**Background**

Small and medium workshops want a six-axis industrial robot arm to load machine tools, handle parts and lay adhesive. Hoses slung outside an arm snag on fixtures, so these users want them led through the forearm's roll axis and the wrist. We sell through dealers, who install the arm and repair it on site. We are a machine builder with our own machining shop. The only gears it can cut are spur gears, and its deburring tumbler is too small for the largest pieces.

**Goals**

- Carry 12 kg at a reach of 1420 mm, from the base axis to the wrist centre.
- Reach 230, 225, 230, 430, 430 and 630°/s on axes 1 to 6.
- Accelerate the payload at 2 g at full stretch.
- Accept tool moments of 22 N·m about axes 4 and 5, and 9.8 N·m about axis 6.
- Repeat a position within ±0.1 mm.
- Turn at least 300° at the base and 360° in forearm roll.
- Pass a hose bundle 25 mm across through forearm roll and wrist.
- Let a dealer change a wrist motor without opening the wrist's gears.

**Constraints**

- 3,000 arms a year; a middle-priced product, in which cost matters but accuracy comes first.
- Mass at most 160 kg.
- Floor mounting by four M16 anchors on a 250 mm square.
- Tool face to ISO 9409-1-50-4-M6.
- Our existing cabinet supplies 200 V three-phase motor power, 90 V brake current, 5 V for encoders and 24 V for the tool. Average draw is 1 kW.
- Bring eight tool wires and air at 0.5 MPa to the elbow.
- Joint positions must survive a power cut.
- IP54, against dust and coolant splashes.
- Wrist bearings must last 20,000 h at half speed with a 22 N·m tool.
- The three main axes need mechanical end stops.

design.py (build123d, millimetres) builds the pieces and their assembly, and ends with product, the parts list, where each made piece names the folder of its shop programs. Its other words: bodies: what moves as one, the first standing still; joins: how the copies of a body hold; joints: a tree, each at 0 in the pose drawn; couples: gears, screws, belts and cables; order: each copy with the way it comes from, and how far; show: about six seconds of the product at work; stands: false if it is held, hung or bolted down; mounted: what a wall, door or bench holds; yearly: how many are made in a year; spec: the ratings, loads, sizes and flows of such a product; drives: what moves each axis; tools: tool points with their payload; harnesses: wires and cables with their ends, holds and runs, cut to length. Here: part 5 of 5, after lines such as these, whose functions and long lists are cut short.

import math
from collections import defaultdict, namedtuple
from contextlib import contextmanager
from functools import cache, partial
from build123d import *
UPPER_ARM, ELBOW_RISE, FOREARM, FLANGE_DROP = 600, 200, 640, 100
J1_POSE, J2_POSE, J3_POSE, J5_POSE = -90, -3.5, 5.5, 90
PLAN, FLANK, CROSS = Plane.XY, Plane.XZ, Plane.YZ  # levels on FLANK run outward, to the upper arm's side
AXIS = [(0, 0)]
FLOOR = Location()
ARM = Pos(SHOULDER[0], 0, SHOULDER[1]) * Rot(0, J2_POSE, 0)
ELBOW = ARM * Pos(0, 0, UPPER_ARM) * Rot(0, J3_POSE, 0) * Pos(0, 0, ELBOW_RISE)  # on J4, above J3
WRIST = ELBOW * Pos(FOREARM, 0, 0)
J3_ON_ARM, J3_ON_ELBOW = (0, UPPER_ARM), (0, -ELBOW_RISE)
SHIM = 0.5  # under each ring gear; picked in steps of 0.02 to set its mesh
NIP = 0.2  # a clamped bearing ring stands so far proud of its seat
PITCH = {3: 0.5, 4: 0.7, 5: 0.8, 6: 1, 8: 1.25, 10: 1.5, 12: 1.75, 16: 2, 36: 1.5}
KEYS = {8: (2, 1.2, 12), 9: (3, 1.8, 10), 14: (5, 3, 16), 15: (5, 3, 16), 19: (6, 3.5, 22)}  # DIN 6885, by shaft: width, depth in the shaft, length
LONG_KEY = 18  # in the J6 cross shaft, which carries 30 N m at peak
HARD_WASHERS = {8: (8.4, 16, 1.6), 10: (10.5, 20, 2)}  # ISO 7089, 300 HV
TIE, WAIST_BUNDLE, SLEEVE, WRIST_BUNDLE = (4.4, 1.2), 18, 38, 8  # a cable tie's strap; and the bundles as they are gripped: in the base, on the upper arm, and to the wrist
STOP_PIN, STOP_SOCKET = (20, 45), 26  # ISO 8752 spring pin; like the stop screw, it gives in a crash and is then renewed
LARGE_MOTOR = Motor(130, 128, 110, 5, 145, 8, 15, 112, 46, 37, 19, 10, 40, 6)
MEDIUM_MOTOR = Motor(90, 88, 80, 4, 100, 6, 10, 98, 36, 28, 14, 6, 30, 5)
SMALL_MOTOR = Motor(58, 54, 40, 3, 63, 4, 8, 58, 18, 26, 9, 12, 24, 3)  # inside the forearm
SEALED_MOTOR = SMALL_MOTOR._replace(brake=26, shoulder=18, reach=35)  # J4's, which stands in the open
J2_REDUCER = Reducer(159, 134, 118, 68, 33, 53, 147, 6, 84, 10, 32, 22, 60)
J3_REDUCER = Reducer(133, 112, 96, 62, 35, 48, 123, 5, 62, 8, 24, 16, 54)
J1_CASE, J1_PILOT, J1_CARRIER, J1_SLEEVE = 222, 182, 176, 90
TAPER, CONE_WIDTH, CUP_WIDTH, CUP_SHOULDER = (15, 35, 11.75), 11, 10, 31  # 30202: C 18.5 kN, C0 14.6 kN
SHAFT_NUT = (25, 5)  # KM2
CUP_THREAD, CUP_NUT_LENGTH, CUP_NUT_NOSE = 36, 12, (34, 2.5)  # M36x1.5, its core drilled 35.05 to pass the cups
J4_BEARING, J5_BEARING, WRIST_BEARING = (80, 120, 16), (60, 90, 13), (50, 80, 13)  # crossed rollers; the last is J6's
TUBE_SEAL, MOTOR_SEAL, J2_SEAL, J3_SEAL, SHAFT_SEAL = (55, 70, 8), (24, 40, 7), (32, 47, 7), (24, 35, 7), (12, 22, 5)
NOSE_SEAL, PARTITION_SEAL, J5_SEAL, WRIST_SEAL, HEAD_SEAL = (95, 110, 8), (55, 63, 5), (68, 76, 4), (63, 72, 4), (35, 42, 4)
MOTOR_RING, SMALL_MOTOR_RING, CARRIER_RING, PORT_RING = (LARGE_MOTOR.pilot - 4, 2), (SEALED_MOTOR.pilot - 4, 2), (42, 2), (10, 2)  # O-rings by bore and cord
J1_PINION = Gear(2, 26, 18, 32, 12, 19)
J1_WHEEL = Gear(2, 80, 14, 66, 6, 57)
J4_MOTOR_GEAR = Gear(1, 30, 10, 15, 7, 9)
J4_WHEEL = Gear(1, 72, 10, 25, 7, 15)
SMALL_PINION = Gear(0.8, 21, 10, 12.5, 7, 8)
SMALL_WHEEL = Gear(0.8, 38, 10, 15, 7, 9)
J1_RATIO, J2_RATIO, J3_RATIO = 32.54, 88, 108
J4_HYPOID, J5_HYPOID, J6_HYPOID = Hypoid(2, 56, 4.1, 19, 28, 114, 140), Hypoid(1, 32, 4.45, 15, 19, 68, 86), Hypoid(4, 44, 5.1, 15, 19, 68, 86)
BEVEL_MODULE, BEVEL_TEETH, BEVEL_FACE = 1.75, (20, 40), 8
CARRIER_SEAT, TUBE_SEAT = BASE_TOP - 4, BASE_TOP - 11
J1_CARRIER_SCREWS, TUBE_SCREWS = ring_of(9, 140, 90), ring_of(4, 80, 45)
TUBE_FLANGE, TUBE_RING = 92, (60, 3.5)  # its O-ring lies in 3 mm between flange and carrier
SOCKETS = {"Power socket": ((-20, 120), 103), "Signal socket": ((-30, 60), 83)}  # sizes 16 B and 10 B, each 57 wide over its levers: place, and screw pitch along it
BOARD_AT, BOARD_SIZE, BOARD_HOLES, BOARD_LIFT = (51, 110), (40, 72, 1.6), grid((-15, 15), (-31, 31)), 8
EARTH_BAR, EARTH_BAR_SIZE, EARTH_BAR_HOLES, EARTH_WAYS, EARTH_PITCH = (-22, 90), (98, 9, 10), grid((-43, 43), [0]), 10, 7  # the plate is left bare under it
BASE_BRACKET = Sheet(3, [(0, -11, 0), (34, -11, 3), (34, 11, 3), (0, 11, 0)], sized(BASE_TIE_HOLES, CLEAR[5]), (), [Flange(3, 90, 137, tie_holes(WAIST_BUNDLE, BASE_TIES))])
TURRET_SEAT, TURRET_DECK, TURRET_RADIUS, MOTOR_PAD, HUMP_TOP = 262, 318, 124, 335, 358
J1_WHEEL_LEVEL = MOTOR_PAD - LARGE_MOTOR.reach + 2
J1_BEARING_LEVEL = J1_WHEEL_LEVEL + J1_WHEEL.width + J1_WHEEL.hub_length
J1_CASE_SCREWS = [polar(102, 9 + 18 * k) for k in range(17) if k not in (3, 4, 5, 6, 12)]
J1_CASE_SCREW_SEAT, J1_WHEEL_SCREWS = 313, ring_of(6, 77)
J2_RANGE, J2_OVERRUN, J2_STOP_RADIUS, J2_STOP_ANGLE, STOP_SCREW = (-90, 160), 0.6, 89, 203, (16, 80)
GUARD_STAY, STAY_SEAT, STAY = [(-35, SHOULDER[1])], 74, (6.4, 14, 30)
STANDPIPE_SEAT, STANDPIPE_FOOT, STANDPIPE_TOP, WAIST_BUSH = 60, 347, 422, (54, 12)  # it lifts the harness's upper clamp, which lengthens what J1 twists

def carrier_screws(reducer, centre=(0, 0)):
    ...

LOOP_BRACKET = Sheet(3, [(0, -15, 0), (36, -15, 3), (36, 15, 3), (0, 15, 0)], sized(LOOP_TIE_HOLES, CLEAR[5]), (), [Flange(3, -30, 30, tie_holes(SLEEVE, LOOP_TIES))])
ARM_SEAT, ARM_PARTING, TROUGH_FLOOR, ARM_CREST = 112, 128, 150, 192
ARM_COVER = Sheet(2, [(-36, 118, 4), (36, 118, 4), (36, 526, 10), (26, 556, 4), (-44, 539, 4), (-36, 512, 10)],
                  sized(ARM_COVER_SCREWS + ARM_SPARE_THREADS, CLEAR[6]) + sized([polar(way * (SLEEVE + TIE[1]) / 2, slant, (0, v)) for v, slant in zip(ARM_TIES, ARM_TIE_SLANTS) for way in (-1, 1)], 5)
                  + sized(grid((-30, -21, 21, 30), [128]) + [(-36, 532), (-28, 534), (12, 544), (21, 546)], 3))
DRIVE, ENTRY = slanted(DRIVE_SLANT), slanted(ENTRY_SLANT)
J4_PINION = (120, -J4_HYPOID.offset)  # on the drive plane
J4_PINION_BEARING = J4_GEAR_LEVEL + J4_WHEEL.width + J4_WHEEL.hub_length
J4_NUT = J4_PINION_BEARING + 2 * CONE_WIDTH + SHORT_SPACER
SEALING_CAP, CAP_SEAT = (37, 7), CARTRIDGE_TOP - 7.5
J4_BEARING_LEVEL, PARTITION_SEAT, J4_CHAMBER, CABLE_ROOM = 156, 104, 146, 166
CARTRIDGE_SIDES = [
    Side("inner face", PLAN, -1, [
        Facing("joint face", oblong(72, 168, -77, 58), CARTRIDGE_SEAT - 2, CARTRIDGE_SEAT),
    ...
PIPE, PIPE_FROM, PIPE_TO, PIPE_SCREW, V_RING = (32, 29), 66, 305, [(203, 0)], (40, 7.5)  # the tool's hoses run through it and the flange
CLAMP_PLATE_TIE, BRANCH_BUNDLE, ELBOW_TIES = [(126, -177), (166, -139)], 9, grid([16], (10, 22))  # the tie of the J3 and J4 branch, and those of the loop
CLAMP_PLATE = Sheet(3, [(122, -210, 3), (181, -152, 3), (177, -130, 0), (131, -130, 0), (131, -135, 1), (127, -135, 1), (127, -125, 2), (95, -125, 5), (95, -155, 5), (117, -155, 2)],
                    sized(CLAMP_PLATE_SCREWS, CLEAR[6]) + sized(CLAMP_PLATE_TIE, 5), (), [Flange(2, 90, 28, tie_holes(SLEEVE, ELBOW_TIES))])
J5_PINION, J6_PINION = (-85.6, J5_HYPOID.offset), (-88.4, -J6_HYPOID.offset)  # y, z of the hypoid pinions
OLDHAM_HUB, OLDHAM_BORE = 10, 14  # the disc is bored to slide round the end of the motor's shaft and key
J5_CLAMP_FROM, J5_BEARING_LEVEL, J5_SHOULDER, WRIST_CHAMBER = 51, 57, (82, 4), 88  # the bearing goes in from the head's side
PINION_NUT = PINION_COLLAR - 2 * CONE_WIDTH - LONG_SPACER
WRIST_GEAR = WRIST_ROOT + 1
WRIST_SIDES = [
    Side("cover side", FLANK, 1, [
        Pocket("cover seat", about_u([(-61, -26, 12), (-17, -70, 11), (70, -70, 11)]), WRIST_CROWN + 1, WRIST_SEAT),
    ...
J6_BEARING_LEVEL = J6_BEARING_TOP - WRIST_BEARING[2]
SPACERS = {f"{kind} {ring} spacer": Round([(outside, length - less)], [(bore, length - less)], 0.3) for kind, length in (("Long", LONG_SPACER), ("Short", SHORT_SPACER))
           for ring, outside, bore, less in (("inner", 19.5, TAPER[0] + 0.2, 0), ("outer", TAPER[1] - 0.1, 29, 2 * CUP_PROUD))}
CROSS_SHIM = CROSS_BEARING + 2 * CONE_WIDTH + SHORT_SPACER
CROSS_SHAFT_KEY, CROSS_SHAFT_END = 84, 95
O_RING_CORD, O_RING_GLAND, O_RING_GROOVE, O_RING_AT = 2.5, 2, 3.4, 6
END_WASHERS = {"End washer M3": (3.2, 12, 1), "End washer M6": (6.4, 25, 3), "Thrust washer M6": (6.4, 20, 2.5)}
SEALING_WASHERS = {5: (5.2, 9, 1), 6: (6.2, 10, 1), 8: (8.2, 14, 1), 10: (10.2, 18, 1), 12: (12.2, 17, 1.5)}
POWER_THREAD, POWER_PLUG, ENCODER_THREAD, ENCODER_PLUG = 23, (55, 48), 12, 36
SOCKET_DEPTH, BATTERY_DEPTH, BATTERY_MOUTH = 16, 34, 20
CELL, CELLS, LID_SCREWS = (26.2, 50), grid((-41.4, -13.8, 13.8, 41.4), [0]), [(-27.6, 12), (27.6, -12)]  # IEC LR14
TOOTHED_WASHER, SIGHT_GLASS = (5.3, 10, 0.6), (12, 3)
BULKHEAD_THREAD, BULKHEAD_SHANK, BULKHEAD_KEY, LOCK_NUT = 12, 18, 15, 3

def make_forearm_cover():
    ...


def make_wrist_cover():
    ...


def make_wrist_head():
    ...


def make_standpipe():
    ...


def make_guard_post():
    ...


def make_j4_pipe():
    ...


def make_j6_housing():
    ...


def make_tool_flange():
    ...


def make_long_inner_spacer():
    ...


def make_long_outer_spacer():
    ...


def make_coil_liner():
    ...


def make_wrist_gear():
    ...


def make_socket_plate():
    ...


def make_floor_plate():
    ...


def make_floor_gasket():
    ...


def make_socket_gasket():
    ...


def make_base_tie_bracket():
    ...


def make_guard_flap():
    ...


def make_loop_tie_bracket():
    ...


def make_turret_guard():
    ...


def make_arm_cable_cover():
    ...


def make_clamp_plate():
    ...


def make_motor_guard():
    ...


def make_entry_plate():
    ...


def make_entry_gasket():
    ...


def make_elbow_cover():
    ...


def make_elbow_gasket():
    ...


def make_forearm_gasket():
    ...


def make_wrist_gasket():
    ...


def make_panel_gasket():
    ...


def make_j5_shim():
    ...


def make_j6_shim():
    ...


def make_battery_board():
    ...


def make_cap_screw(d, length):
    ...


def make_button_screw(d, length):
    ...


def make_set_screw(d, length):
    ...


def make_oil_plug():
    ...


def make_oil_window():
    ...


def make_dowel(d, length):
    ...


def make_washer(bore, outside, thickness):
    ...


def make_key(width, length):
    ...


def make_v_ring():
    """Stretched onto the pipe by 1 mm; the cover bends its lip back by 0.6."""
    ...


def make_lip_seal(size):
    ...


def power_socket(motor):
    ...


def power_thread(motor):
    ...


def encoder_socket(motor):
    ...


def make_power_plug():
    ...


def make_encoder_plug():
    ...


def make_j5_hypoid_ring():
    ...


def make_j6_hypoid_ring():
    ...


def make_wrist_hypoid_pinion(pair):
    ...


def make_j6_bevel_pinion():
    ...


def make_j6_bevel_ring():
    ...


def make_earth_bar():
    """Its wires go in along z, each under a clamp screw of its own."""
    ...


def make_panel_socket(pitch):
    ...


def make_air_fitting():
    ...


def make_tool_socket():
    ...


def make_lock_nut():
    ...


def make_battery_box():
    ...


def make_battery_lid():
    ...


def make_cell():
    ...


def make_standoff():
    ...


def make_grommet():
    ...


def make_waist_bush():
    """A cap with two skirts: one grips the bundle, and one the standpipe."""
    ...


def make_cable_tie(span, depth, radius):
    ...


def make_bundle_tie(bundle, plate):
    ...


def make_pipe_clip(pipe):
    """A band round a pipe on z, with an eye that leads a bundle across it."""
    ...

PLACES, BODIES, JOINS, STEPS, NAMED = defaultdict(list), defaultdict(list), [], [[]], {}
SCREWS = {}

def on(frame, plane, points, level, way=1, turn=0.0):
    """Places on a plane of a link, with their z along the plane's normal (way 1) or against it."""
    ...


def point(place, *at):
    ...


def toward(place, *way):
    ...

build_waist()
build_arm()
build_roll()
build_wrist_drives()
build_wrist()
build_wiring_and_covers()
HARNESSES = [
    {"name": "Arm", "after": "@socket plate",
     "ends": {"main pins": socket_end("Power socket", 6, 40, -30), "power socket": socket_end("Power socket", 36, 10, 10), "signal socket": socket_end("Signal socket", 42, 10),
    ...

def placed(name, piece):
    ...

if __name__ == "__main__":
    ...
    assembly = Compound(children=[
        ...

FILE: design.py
        *placed("Dowel 4x32", make_dowel(4, 32)),  # Dowel 4x32
        *placed("J6 bevel pinion", make_j6_bevel_pinion()),  # J6 bevel pinion
        *placed("Cross shaft shim", make_washer(15.1, 21, SHIM)),  # Cross shaft shim
        *placed("Key 5x18", make_key(5, 18)),  # Key 5x18
        *placed("J5 shim", make_j5_shim()),  # J5 shim
        *placed("J5 hypoid ring", make_j5_hypoid_ring()),  # J5 hypoid ring
        *placed("J5 hypoid pinion", make_wrist_hypoid_pinion(J5_HYPOID)),  # J5 hypoid pinion
        *placed("Long inner spacer", make_long_inner_spacer()),  # Long inner spacer
        *placed("Long outer spacer", make_long_outer_spacer()),  # Long outer spacer
        *placed("Wrist gear", make_wrist_gear()),  # Wrist gear
        *placed("J6 hypoid pinion", make_wrist_hypoid_pinion(J6_HYPOID)),  # J6 hypoid pinion
        *placed("Wrist head", make_wrist_head()),  # Wrist head
        *placed("Head seal", make_lip_seal(HEAD_SEAL)),  # Head seal
        *placed("J6 housing", make_j6_housing()),  # J6 housing
        *placed("Tool flange", make_tool_flange()),  # Tool flange
        *placed("J6 shim", make_j6_shim()),  # J6 shim
        *placed("J6 bevel ring", make_j6_bevel_ring()),  # J6 bevel ring
        *placed("J6 hypoid ring", make_j6_hypoid_ring()),  # J6 hypoid ring
        *placed("Thrust washer M6", make_washer(*END_WASHERS["Thrust washer M6"])),  # Thrust washer M6
        *placed("Wrist gasket", make_wrist_gasket()),  # Wrist gasket
        *placed("Wrist cover", make_wrist_cover()),  # Wrist cover
        *placed("Sealing washer M10", make_washer(*SEALING_WASHERS[10])),  # Sealing washer M10
        *placed("Oil plug", make_oil_plug()),  # Oil plug
        *placed("Oil window", make_oil_window()),  # Oil window
        *placed("Standpipe", make_standpipe()),  # Standpipe
        *placed("Standpipe clip", make_pipe_clip(STANDPIPE_SEAT)),  # Standpipe clip
        *placed("Waist bush", make_waist_bush()),  # Waist bush
        *placed("Loop tie bracket", make_loop_tie_bracket()),  # Loop tie bracket
        *placed("Toothed washer", make_washer(*TOOTHED_WASHER)),  # Toothed washer
        *placed("Clamp plate", make_clamp_plate()),  # Clamp plate
        *placed("Entry gasket", make_entry_gasket()),  # Entry gasket
        *placed("Entry plate", make_entry_plate()),  # Entry plate
        *placed("Grommet", make_grommet()),  # Grommet
        *placed("Coil liner", make_coil_liner()),  # Coil liner
        *placed("Socket gasket", make_socket_gasket()),  # Socket gasket
        *placed("Socket plate", make_socket_plate()),  # Socket plate
        *placed("Panel gasket", make_panel_gasket()),  # Panel gasket
        *placed("Power socket", make_panel_socket(SOCKETS["Power socket"][1])),  # Power socket
        *placed("Signal socket", make_panel_socket(SOCKETS["Signal socket"][1])),  # Signal socket
        *placed("Battery box", make_battery_box()),  # Battery box
        *placed("Sealing washer M12", make_washer(*SEALING_WASHERS[12])),  # Sealing washer M12
        *placed("Air fitting", make_air_fitting()),  # Air fitting
        *placed("Lock nut", make_lock_nut()),  # Lock nut
        *placed("Base tie bracket", make_base_tie_bracket()),  # Base tie bracket
        *placed("Earth bar", make_earth_bar()),  # Earth bar
        *placed("Standoff", make_standoff()),  # Standoff
        *placed("Battery board", make_battery_board()),  # Battery board
        *placed("Floor gasket", make_floor_gasket()),  # Floor gasket
        *placed("Floor plate", make_floor_plate()),  # Floor plate
        *placed("Cell", make_cell()),  # Cell
        *placed("Battery lid", make_battery_lid()),  # Battery lid
        *placed("Power plug", make_power_plug()),  # Power plug
        *placed("Encoder plug", make_encoder_plug()),  # Encoder plug
        *placed("J4 power plug", make_encoder_plug()),  # J4 power plug
        *placed("Arm cable cover", make_arm_cable_cover()),  # Arm cable cover
        *placed("Arm cable tie", make_cable_tie(SLEEVE + TIE[1], SLEEVE + ARM_COVER.thickness, SLEEVE / 2)),  # Arm cable tie
        *placed("Elbow cable tie", make_cable_tie(math.dist(*CLAMP_PLATE_TIE), CLAMP_PLATE.thickness + BRANCH_BUNDLE, BRANCH_BUNDLE - 1)),  # Elbow cable tie
        *placed("Loop cable tie", make_bundle_tie(SLEEVE, LOOP_BRACKET.thickness)),  # Loop cable tie
        *placed("Base cable tie", make_bundle_tie(WAIST_BUNDLE, BASE_BRACKET.thickness)),  # Base cable tie
        *placed("Turret guard", make_turret_guard()),  # Turret guard
        *placed("Guard flap", make_guard_flap()),  # Guard flap
        *placed("Guard stay", make_washer(*STAY)),  # Guard stay
        *placed("Stud", make_set_screw(6, 20)),  # Stud
        *placed("Guard post", make_guard_post()),  # Guard post
        *placed("Motor guard", make_motor_guard()),  # Motor guard
        *placed("Tool socket", make_tool_socket()),  # Tool socket
        *placed("J4 pipe", make_j4_pipe()),  # J4 pipe
        *placed("Pipe screw", make_set_screw(6, 12)),  # Pipe screw
        *placed("Pipe clip", make_pipe_clip(PIPE[0])),  # Pipe clip
        *placed("V-ring", make_v_ring()),  # V-ring
        *placed("Elbow gasket", make_elbow_gasket()),  # Elbow gasket
        *placed("Elbow cover", make_elbow_cover()),  # Elbow cover
        *placed("Forearm gasket", make_forearm_gasket()),  # Forearm gasket
        *placed("Forearm cover", make_forearm_cover()),  # Forearm cover
        *placed("Button screw M3x6", make_button_screw(3, 6)),  # Button screw M3x6
        *placed("Button screw M3x8", make_button_screw(3, 8)),  # Button screw M3x8
        *placed("Button screw M3x10", make_button_screw(3, 10)),  # Button screw M3x10
        *placed("Button screw M4x10", make_button_screw(4, 10)),  # Button screw M4x10
        *placed("Button screw M4x12", make_button_screw(4, 12)),  # Button screw M4x12
        *placed("Button screw M5x6", make_button_screw(5, 6)),  # Button screw M5x6
        *placed("Button screw M5x8", make_button_screw(5, 8)),  # Button screw M5x8
        *placed("Button screw M5x12", make_button_screw(5, 12)),  # Button screw M5x12
        *placed("Button screw M5x16", make_button_screw(5, 16)),  # Button screw M5x16
        *placed("Button screw M5x20", make_button_screw(5, 20)),  # Button screw M5x20
        *placed("Button screw M6x16", make_button_screw(6, 16)),  # Button screw M6x16
        *placed("Button screw M8x10", make_button_screw(8, 10)),  # Button screw M8x10
        *placed("Button screw M10x16", make_button_screw(10, 16)),  # Button screw M10x16
        *placed("Cap screw M4x12", make_cap_screw(4, 12)),  # Cap screw M4x12
        *placed("Cap screw M4x16", make_cap_screw(4, 16)),  # Cap screw M4x16
        *placed("Cap screw M4x30", make_cap_screw(4, 30)),  # Cap screw M4x30
        *placed("Cap screw M4x35", make_cap_screw(4, 35)),  # Cap screw M4x35
        *placed("Cap screw M5x10", make_cap_screw(5, 10)),  # Cap screw M5x10
        *placed("Cap screw M5x20", make_cap_screw(5, 20)),  # Cap screw M5x20
        *placed("Cap screw M5x25", make_cap_screw(5, 25)),  # Cap screw M5x25
        *placed("Cap screw M5x30", make_cap_screw(5, 30)),  # Cap screw M5x30
        *placed("Cap screw M5x70", make_cap_screw(5, 70)),  # Cap screw M5x70
        *placed("Cap screw M6x12", make_cap_screw(6, 12)),  # Cap screw M6x12
        *placed("Cap screw M6x25", make_cap_screw(6, 25)),  # Cap screw M6x25
        *placed("Cap screw M6x30", make_cap_screw(6, 30)),  # Cap screw M6x30
        *placed("Cap screw M6x40", make_cap_screw(6, 40)),  # Cap screw M6x40
        *placed("Cap screw M6x65", make_cap_screw(6, 65)),  # Cap screw M6x65
        *placed("Cap screw M6x80", make_cap_screw(6, 80)),  # Cap screw M6x80
        *placed("Cap screw M8x12", make_cap_screw(8, 12)),  # Cap screw M8x12
        *placed("Cap screw M8x25", make_cap_screw(8, 25)),  # Cap screw M8x25
        *placed("Cap screw M8x30", make_cap_screw(8, 30)),  # Cap screw M8x30
        *placed("Cap screw M8x35", make_cap_screw(8, 35)),  # Cap screw M8x35
        *placed("Cap screw M8x65", make_cap_screw(8, 65)),  # Cap screw M8x65
        *placed("Cap screw M10x25", make_cap_screw(10, 25)),  # Cap screw M10x25
        *placed("Cap screw M10x40", make_cap_screw(10, 40)),  # Cap screw M10x40
        *placed("Cap screw M16x80", make_cap_screw(*STOP_SCREW)),  # Cap screw M16x80
    ])

# ================================================================ the product
YELLOW, GREY, BLACK = "#f5c800 paint", "#3b3b3e paint", "#141414 paint"
ALLOY, GEAR_STEEL, SHEET_STEEL, SHEET_ALLOY, NITRILE = "aluminium A356", "case-hardening steel 16MnCr5", "steel DC01", "aluminium 5052-H32", "rubber NBR"
MADE = {
    "Base": ("cast iron", GREY), "Turret": ("ductile iron", YELLOW),
    **dict.fromkeys(["Upper arm", "Elbow housing", "J4 cartridge", "Forearm", "Forearm cover", "Wrist housing", "Wrist cover", "Wrist head"], (ALLOY, YELLOW)),
    "Cable tube": ("steel C45", "steel"), "J4 spindle": ("steel C45", YELLOW), "J5 hub": ("steel C45", "steel"), **dict.fromkeys(["J5 drive shaft", "J6 drive shaft"], ("hardened shaft steel", "steel")),
    "J6 housing": ("aluminium 6061-T6", BLACK), "Tool flange": ("steel C45", "blackened steel"),
    **dict.fromkeys(["Partition", "Guard post", "J4 pipe", "Standpipe"], ("aluminium 6061-T6", "aluminium")), "Motor bracket": (ALLOY, "aluminium"),
    **dict.fromkeys(SPACERS, ("steel C45", "steel")), "Cup nut": ("steel C45", "blackened steel"),
    **dict.fromkeys(["J1 pinion", "J1 centre gear", "J4 motor gear", "J4 gear", "Wrist gear", "Wrist pinion"], (GEAR_STEEL, "steel")),
    **dict.fromkeys(["Turret guard", "Arm cable cover", "Loop tie bracket"], (SHEET_STEEL, YELLOW)),
    **dict.fromkeys(["Floor plate", "Entry plate", "Base tie bracket"], (SHEET_STEEL, GREY)),
    "J4 clamp ring": ("aluminium 6061-T6", "aluminium"), "J5 clamp ring": ("aluminium 6061-T6", YELLOW),
    **dict.fromkeys(["Socket gasket", "Panel gasket", "Floor gasket", "Elbow gasket", "Entry gasket", "Partition gasket", "Forearm gasket", "Guard flap"], (NITRILE, "black rubber")), "Wrist gasket": (NITRILE, "#d2d2d2 rubber"),
    "Socket plate": (SHEET_ALLOY, GREY), "Elbow cover": (SHEET_ALLOY, GREY), "Motor guard": (SHEET_ALLOY, YELLOW), "Clamp plate": (SHEET_ALLOY, YELLOW),
    **dict.fromkeys(["J4 shim", "J5 shim", "J6 shim"], ("stainless steel 304", "steel")), "Stop cap": ("TPU", "black rubber"), **dict.fromkeys(["Coil liner", "Tube bush"], ("acetal (POM)", "white plastic")),
    "Battery board": ("FR4", "green plastic")}


def threads(points, d, start, end, male=False, pitch=None, place=FLOOR):
    return [{"male": male, "d": d, "pitch": pitch or PITCH[d], "from": point(place, *at, start), "to": point(place, *at, end)} for at in points]


def bought(name, finish, grams, material="steel", **more):
    return {"bought": name, "finish": finish, "material": material, "grams": grams, **more}


def motor_pieces(kind, name, motor, grams):
    small = motor is SMALL_MOTOR
    return {f"{kind} motor stator": bought(name, BLACK, grams[0]),
            f"{kind} motor rotor": bought(name, "steel", grams[1], threads=threads(AXIS, motor.end_screw, 0.2 - motor.reach, 3.2 * motor.end_screw - motor.reach)),
            f"{kind} motor brake": bought(name, BLACK, grams[2], threads=[] if small else threads(AXIS, power_thread(motor), 0, 10, True, 1, power_socket(motor))),
            f"{kind} motor encoder": bought(name, "#d81e2c plastic", grams[3], "PA6-GF30", threads=[] if small else threads(AXIS, ENCODER_THREAD, 0, 8, True, 1, encoder_socket(motor)))}


def reducer_pieces(axis, name, size, grams):
    return {f"{axis} reducer case": bought(name, "blackened steel", grams[0]),
            f"{axis} reducer carrier": bought(name, "steel", grams[1], threads=threads(carrier_screws(size), size.carrier_screw, 0, 17.5)),
            f"{axis} reducer input": bought(name, "steel", grams[2])}


LARGE_SERVO = "AC servo motor 200 V 2.5 kW 8 N m 4000 rpm IP65 with shaft seal, 90 V brake and absolute encoder"
RV_50C = "hollow cycloidal reducer RV-50C, 32.54:1, 490 N m"
J4_SET, J5_SET, J6_SET = (f"high-ratio hypoid gears, hardened and lapped pair, {pair.starts}:{pair.teeth}" for pair in (J4_HYPOID, J5_HYPOID, J6_HYPOID))
BEVEL_SET = "bevel gears, hardened and lapped pair, module {}, {}:{}".format(BEVEL_MODULE, *BEVEL_TEETH)
WRIST_PINION_THREADS = threads(AXIS, 3, WRIST_GEAR + NIP, WRIST_GEAR + 10) + threads(AXIS, TAPER[0], WRIST_GEAR + 17, PINION_NUT + 1.5, True, 1)
OIL_GAUGE = "oil sight plug M10x6"
BATTERY_HOLDER = "panel battery holder for 4 C cells, with flange seal, contacts and leads"
PLANNED = {"Cup nut": {"threads": threads(AXIS, CUP_THREAD, CUP_NUT_NOSE[1], CUP_NUT_LENGTH - CUP_NUT_NOSE[1], True)},
           **{name: {"threads": [each for side in sides for cut in side.cuts if cut.name == "nut thread" for each in threads(cut.at, cut.d, cut.top, cut.floor, place=side.plane.location)]}
              for name, sides in (("J4 cartridge", CARTRIDGE_SIDES), ("Wrist housing", WRIST_SIDES))}}
BOUGHT = {
    **motor_pieces("Large", LARGE_SERVO, LARGE_MOTOR, (5000, 2300, 2000, 300)), "Large motor seal": bought(LARGE_SERVO, "black rubber", 9, "rubber FKM"),
    **motor_pieces("Medium", "AC servo motor 200 V 1 kW 4 N m 5000 rpm with 90 V brake and absolute encoder", MEDIUM_MOTOR, (2300, 900, 900, 200)),
    **motor_pieces("Small", "AC servo motor 200 V 400 W 0.9 N m 6000 rpm with 90 V brake and absolute encoder", SMALL_MOTOR, (700, 280, 340, 80)),
    **motor_pieces("Sealed", "AC servo motor 200 V 400 W 0.9 N m 6000 rpm IP65 with shaft seal, 90 V brake and absolute encoder", SEALED_MOTOR, (700, 290, 370, 90)),
    "J1 reducer carrier": bought(RV_50C, "steel", 8200, threads=threads(J1_CARRIER_SCREWS, 10, 0, 18)),
    "J1 reducer case": bought(RV_50C, BLACK, 5300, threads=threads(J1_CASE_SCREWS, 8, TURRET_SEAT - CARRIER_SEAT, TURRET_SEAT - CARRIER_SEAT - 18)),
    "J1 reducer input": bought(RV_50C, "steel", 1100, threads=threads(J1_WHEEL_SCREWS, 5, J1_WHEEL_LEVEL - CARRIER_SEAT, J1_WHEEL_LEVEL - CARRIER_SEAT - 14)),
    **reducer_pieces("J2", f"cycloidal reducer Fine Cyclo UA25, {J2_RATIO}:1, 500 N m", J2_REDUCER, (3600, 2700, 280)),
    **reducer_pieces("J3", "cycloidal reducer RV-25N, 108:1, 245 N m", J3_REDUCER, (2300, 1500, 140)),
    "J4 hypoid ring": bought(J4_SET, "steel", 1310), "J4 hypoid pinion": bought(J4_SET, "steel", 185, threads=threads(AXIS, TAPER[0], -J4_NUT - SHAFT_NUT[1] - 0.5, 1.5 - J4_NUT, True, 1)),
    "J5 hypoid ring": bought(J5_SET, "steel", 200), "J5 hypoid pinion": bought(J5_SET, "steel", 135, threads=WRIST_PINION_THREADS),
    "J6 hypoid ring": bought(J6_SET, "steel", 260), "J6 hypoid pinion": bought(J6_SET, "steel", 135, threads=WRIST_PINION_THREADS),
    "J6 bevel ring": bought(BEVEL_SET, "steel", 455), "J6 bevel pinion": bought(BEVEL_SET, "steel", 130, threads=threads(AXIS, 6, CROSS_SHAFT_END - NIP, CROSS_SHAFT_END - 16)),
    "Shaft nut": bought("slotted shaft nut KM2, M15x1", "steel", 10, threads=threads(AXIS, TAPER[0], 0, SHAFT_NUT[1], pitch=1)),
    "Split coupling": bought("two-piece rigid clamp coupling 9x25x26 with keyway", "aluminium", 34, "aluminium"),
    "Oldham coupling": bought(f"Oldham clamp coupling 9x25x26 with keyways, disc bored {OLDHAM_BORE}, 3 N m", "aluminium", 28, "aluminium"),
    **{f"{kind} {ring} ring": bought(name, "steel", grams) for kind, name, *pair in (
        ("Bearing 30202", "tapered roller bearing 30202, 15x35x11.75", 31, 23), ("Bearing 6801", "sealed ball bearing 6801-2RS, 12x21x5", 2, 4), ("Bearing 609", "sealed ball bearing 609-2RS, 9x24x7", 4, 11),
        ("Bearing 6812", "ball bearing 6812, 60x78x10", 44, 60), ("J4 bearing", "crossed roller bearing RB8016, 80x120x16", 280, 420),
        ("J5 bearing", "crossed roller bearing RB6013, 60x90x13", 120, 180), ("Wrist bearing", "crossed roller bearing RB5013, 50x80x13", 105, 165))
       for ring, grams in zip(("inner", "outer"), pair)},
    **{piece: bought("shaft lip seal {}x{}x{}".format(*size), "black rubber", round(size[1] * size[2] / 30), "rubber FKM") for piece, size in (
        ("Tube seal", TUBE_SEAL), ("J2 input seal", J2_SEAL), ("J3 input seal", J3_SEAL), ("Nose seal", NOSE_SEAL), ("Partition seal", PARTITION_SEAL),
        ("J5 seal", J5_SEAL), ("Wrist seal", WRIST_SEAL), ("Head seal", HEAD_SEAL), ("Shaft seal", SHAFT_SEAL))},
    **{f"{axis} O-ring": {"bought": f"ORING {pilot - 2 * O_RING_GLAND}x{O_RING_CORD}"} for axis, pilot in (("J1", J1_PILOT), ("J2", J2_REDUCER.case), ("J3", J3_REDUCER.case))},
    "Sealing cap": bought("bore sealing cap {}x{}, steel in a nitrile jacket".format(*SEALING_CAP), "black rubber", 10, NITRILE), "V-ring": bought("V-ring seal V-32A", "black rubber", 3, NITRILE),
    "Circlip 24": bought("circlip DIN 472 24x1.2", "blackened steel", 1.7, "spring steel", flexible=True),
    "Circlip 26": bought("snap ring for bores SB 26x1.2, without lugs", "blackened steel", 1.2, "spring steel", flexible=True),
    **{f"Key {width}x{length}": bought(f"parallel key DIN 6885 A {width}x{width}x{length}", "steel", round(width * width * length / 135, 1)) for width, _, length in [*KEYS.values(), (*KEYS[TAPER[0]][:2], LONG_KEY)]},
    **{piece: bought("hardened shaft end washer {}x{}x{}".format(*size), "steel", round(size[1] ** 2 * size[2] / 175, 1)) for piece, size in END_WASHERS.items()},
    **{f"Sealing washer M{d}": bought("bonded seal washer {}x{}x{}, steel with a nitrile lip".format(*size), "zinc steel", round(size[1] ** 2 * size[2] / 280, 1)) for d, size in SEALING_WASHERS.items()},
    **{piece: {"bought": "ORING {}x{}".format(*size)} for piece, size in (("Tube O-ring", TUBE_RING), ("Motor O-ring", MOTOR_RING), ("J4 motor O-ring", SMALL_MOTOR_RING), ("Carrier O-ring", CARRIER_RING), ("Port O-ring", PORT_RING))},
    "Needle bearing": bought("drawn cup needle bearing HK2012, 20x26x12", "steel", 14),
    "Cross shaft shim": bought("shim washer 15x21x0.5", "steel", 0.7), "Guard stay": bought("spacer sleeve {}x{}x{}".format(*STAY), "blackened steel", 29),
    **{f"Dowel {size}": {"bought": f"ISO2338 {size}"} for size in ("6x16", "4x12", "4x32")},
    **{f"Diamond pin {size}": bought(f"diamond locating pin {size}, hardened, shank p6, head e8", "steel", grams) for size, grams in (("6x16", 3.1), ("4x12", 1))},
    "Stud": {"bought": "ISO4026 M6x20"}, "Blanking screw": {"bought": "ISO4026 M8x10"}, "Pipe screw": {"bought": "ISO4026 M6x12"},
    **{f"Hard washer M{d}": {"bought": f"ISO7089 M{d}"} for d in HARD_WASHERS}, "Toothed washer": bought("toothed contact washer DIN 6798 A 5.3", "zinc steel", 0.3),
    **{piece: {"bought": name, "finish": "blackened steel"} for piece, name in SCREWS.items()},
    "Cap screw M16x80": bought("socket head cap screw M{}x{}, class 8.8, threaded to the head".format(*STOP_SCREW), "blackened steel", 150, threads=threads(AXIS, STOP_SCREW[0], 0, -STOP_SCREW[1], True)),
    "Stop pin": bought("slotted spring pin ISO 8752 {}x{}".format(*STOP_PIN), "blackened steel", 69, "spring steel"),
    "Eye bolt": bought("lifting eye bolt DIN 580 M10", "zinc steel", 100, threads=threads(AXIS, 10, 0, -17, True)),
    "Oil plug": bought(OIL_GAUGE, "blackened steel", 9, threads=threads(AXIS, 10, 0, -6, True)), "Oil window": bought(OIL_GAUGE, "#d2d2d2 plastic", 0.4, "PC"),
    "Power plug": bought("angled motor plug M23, 6 pins", BLACK, 110, "zinc", threads=threads(AXIS, POWER_THREAD, 0, 11, pitch=1)),
    "Encoder plug": bought("encoder plug M12, 8 pins", BLACK, 20, "zinc", threads=threads(AXIS, ENCODER_THREAD, 0, 11, pitch=1)),
    "J4 power plug": bought("motor plug M12, M-coded, 6 pins, 630 V 8 A, IP67", BLACK, 24, "zinc", threads=threads(AXIS, ENCODER_THREAD, 0, 11, pitch=1)),
    "Power socket": bought("heavy-duty panel connector size 16 B with two levers, 250 V, 6 pins of 40 A, 36 of 10 A and a leading earth contact", "aluminium", 260, "aluminium"),
    "Signal socket": bought("heavy-duty panel connector size 10 B with two levers, 250 V, 42 pins of 10 A and a leading earth contact", "aluminium", 190, "aluminium"),
    "Earth bar": bought(f"earth terminal bar, tinned brass, {EARTH_WAYS} ways for 0.25 to 6 mm2", "steel", 64, "brass"),
    "Air fitting": bought("push-in bulkhead union for 6 mm hose, M12x1", "steel", 22, "brass", threads=threads(AXIS, BULKHEAD_THREAD, 0, -BULKHEAD_SHANK, True, 1)),
    "Tool socket": bought("panel socket M12, 8 pins, with crimp contacts", "steel", 20, "brass", threads=threads(AXIS, BULKHEAD_THREAD, 0, -BULKHEAD_SHANK, True, 1)),
    "Lock nut": bought("thin lock nut M12x1", "steel", 2, "brass", threads=threads(AXIS, BULKHEAD_THREAD, 0, LOCK_NUT, pitch=1)),
    "Battery box": bought(BATTERY_HOLDER, "black plastic", 90, "ABS", threads=threads(LID_SCREWS, 3, BATTERY_MOUTH, BATTERY_MOUTH - 8)),
    "Battery lid": bought("lid with contacts for the battery holder", "black plastic", 14, "ABS"),
    "Cell": bought("alkaline cell LR14 (C) 1.5 V", "steel", 68),
    "Standoff": bought("hexagon spacer M3x8, male and female", "brass", 1.6, "brass", threads=threads(AXIS, 3, BOARD_LIFT, 2) + threads(AXIS, 3, 0, -5, True)),
    "Grommet": bought("split sealing grommet for an 18 mm hole and a cable of 8 to 9, IP54", "black rubber", 4, NITRILE),
    "Waist bush": bought("split cable sealing grommet 54x12", "black rubber", 24, NITRILE),
    **{piece: bought(f"swivel cable clip with a band for {pipe} mm pipe", "black plastic", round(pipe / 16), "PA6") for piece, pipe in (("Pipe clip", PIPE[0]), ("Standpipe clip", STANDPIPE_SEAT))},
    "Arm cable tie": bought("cable tie 4.4x200", "black plastic", 1, "PA6", flexible=True),
    "Loop cable tie": bought("cable tie 4.4x200", "black plastic", 1, "PA6", flexible=True),
    "Base cable tie": bought("cable tie 4.4x160", "black plastic", 1, "PA6", flexible=True),
    "Elbow cable tie": bought("cable tie 4.4x160", "black plastic", 1, "PA6", flexible=True)}


def hinge(name, carrier, moves, place, travel=None, pose=0):
    """A hinge about the z of a place; its travel is counted from the controller's zero."""
    return {"name": name, "type": "hinge", "on": carrier, "moves": moves, "at": point(place), "axis": toward(place), **({"range": [end - pose for end in travel]} if travel else {})}


def spur_pair(follows, drive, between, follower, driver):
    return {"follows": follows, "drive": drive, "ratio": -driver.teeth / follower.teeth, "between": between}


def hypoid_pair(axis, drive, pair, way=-1):
    return {"follows": f"{axis} pinion", "drive": drive, "ratio": way * pair.teeth / pair.starts, "between": [f"{axis} hypoid pinion-1", f"{axis} hypoid ring-1"]}


def gear_unit(follows, drive, ratio, *between):
    return {"follows": follows, "drive": drive, "ratio": ratio, "between": [f"{piece}-1" for piece in between], "unit": True}


product = {
    "name": "Six-axis industrial robot arm, 12 kg, 1420 mm",
    "yearly": 3000,
    "pieces": {**{name: {"folder": name.lower().replace(" ", "_"), "material": material, "finish": finish, **PLANNED.get(name, {})} for name, (material, finish) in MADE.items()}, **BOUGHT},
    "bodies": BODIES,

    # Screws are set with thread locker. Flange sealant closes the metal joints of the J4 cartridge, wrist housing, J5 clamp ring, J5 hub, J6 housing and forearm root,
    # the J4 pipe's seat and the blanking screws; the wires are potted in the waist bush and in the grommet
    "joins": JOINS,
    # Each end of J1, J2 and J3 has a stop within one degree past the controller's limit.
    "joints": [
        hinge("J1", "base", "turret", Pos(0, 0, TURRET_SEAT - 20), (-170, 170), J1_POSE),
        hinge("J2", "turret", "upper arm", on(ARM, FLANK, AXIS, ARM_SEAT - 20, -1)[0], J2_RANGE, J2_POSE),
        hinge("J3", "upper arm", "elbow", on(ARM, FLANK, [J3_ON_ARM], ARM_SEAT - 20, -1)[0], (-218, 85), J3_POSE),  # against the upper arm, not the horizon
        hinge("J4", "elbow", "forearm", on(ELBOW, CROSS, AXIS, J4_BEARING_LEVEL + 8)[0], (-200, 200)),
        hinge("J5", "forearm", "head", on(WRIST, FLANK, AXIS, J5_BEARING_LEVEL + J5_BEARING[2] / 2, -1)[0], (-190, 190), J5_POSE),
        hinge("J6", "head", "flange", on(WRIST, PLAN, AXIS, J6_BEARING_LEVEL + WRIST_BEARING[2] / 2, -1)[0], (-360, 360)),
        *[hinge(f"{axis} rotor", NAMED[axis]["body"], f"{axis} rotor", NAMED[axis]["place"]) for axis in ("J1", "J2", "J3", "J4", "J5", "J6")],
        hinge("J1 centre gear", "turret", "J1 centre gear", Pos(0, 0, J1_BEARING_LEVEL + 5)),
        hinge("J4 pinion", "elbow", "J4 pinion", on(ELBOW, DRIVE, [J4_PINION], J4_PINION_BEARING + 3)[0]),
        hinge("J5 pinion", "forearm", "J5 pinion", on(WRIST, CROSS, [J5_PINION], PINION_NUT + 5, -1)[0]),
        hinge("J6 pinion", "forearm", "J6 pinion", on(WRIST, CROSS, [J6_PINION], PINION_NUT + 5, -1)[0]),
        hinge("J6 cross shaft", "head", "J6 cross shaft", on(WRIST, FLANK, AXIS, CROSS_SHIM - 5)[0])],
    "couples": [
        gear_unit("J1 centre gear", "J1", -J1_RATIO, "J1 reducer input", "J1 reducer carrier"),
        spur_pair("J1 rotor", "J1 centre gear", [NAMED["J1"]["gear"], "J1 centre gear-1"], J1_PINION, J1_WHEEL),
        gear_unit("J2 rotor", "J2", 1 - J2_RATIO, "J2 reducer input", "J2 reducer case"),
        gear_unit("J3 rotor", "J3", J3_RATIO - 1, "J3 reducer input", "J3 reducer case"),
        hypoid_pair("J4", "J4", J4_HYPOID),
        spur_pair("J4 rotor", "J4 pinion", [NAMED["J4"]["gear"], "J4 gear-1"], J4_MOTOR_GEAR, J4_WHEEL),
        hypoid_pair("J5", "J5", J5_HYPOID),
        spur_pair("J5 rotor", "J5 pinion", [NAMED["J5 spur pinion"], NAMED["J5 wheel"]], SMALL_PINION, SMALL_WHEEL),
        {"follows": "J6 cross shaft", "drive": "J6", "ratio": -BEVEL_TEETH[1] / BEVEL_TEETH[0], "between": ["J6 bevel pinion-1", "J6 bevel ring-1"]},
        hypoid_pair("J6", "J6 cross shaft", J6_HYPOID),  # it follows J5 as well, by the same ratio
        spur_pair("J6 rotor", "J6 pinion", [NAMED["J6 spur pinion"], NAMED["J6 wheel"]], SMALL_PINION, SMALL_WHEEL)],
    # J1 to J3 are rated by their reducers, which are weaker than their motors; J4 to J6 by 0.9 N m through 67, 58 and 40 to 1 at about 76%.
    # At full stretch with 12 kg, J2 holds 489 N m and has 761 left to speed up 52 kg m2; J3 holds 181 and has 431 left.
    "drives": [{"joint": axis, "by": [NAMED[axis]["stator"], NAMED[axis]["rotor"]], "rated": rated, "peak": peak, "speed": speed, "brake": True, **({"with": "J5"} if axis == "J6" else {})}
               for axis, rated, peak, speed in (("J1", 490, 1225, 230), ("J2", 500, 1250, 225), ("J3", 245, 612, 230), ("J4", 45, 110, 430), ("J5", 39, 90, 430), ("J6", 27, 60, 630))],
    "tools": [{"on": "Tool flange-1", "at": point(WRIST, 0, 0, -FLANGE_DROP), "payload_kg": 12}],
    "harnesses": HARNESSES,
    "order": STEPS[0],
    "show": [{"move": {"J1": -25, "J2": 42, "J3": -12, "J5": -30, "J6": 60}, "seconds": 1.3},
             {"move": {"J1": 20, "J2": 8, "J3": -10, "J5": 2, "J6": 0}, "seconds": 1},
             {"move": {"J1": 95, "J2": 30, "J3": -38, "J4": 90, "J5": -50, "J6": -190}, "seconds": 1.5},
             {"move": {"J4": -60, "J5": -110, "J6": 190}, "seconds": 1.2},
             {"move": {"J1": 0, "J2": 0, "J3": 0, "J4": 0, "J5": 0, "J6": 0}, "seconds": 1.5}],
    "stands": False,  # bolted down, behind the cell's fence
    "mounted": ["Base-1"],
    "spec": {"grams": 130000, "volts": 200, "watts": 1000, "ip": 54,
             "flows": [{"of": "air", "bar": 5, "bore": 4, "in": point(NAMED["air inlet"]["place"], 0, 0, 10), "out": point(NAMED["air outlet"]["place"], 0, 0, 10)}],
             "mates": [["Tool flange-1", "PCD 50"], ["Base-1", "holes 250"]],
             "loads": [{"on": "Tool flange-1", "newtons": 360, "way": [0, 0, -1]}, {"on": "Tool flange-1", "newtons": 240, "way": [0, 1, 0]}]}}  # the payload, speeding up at 2 g
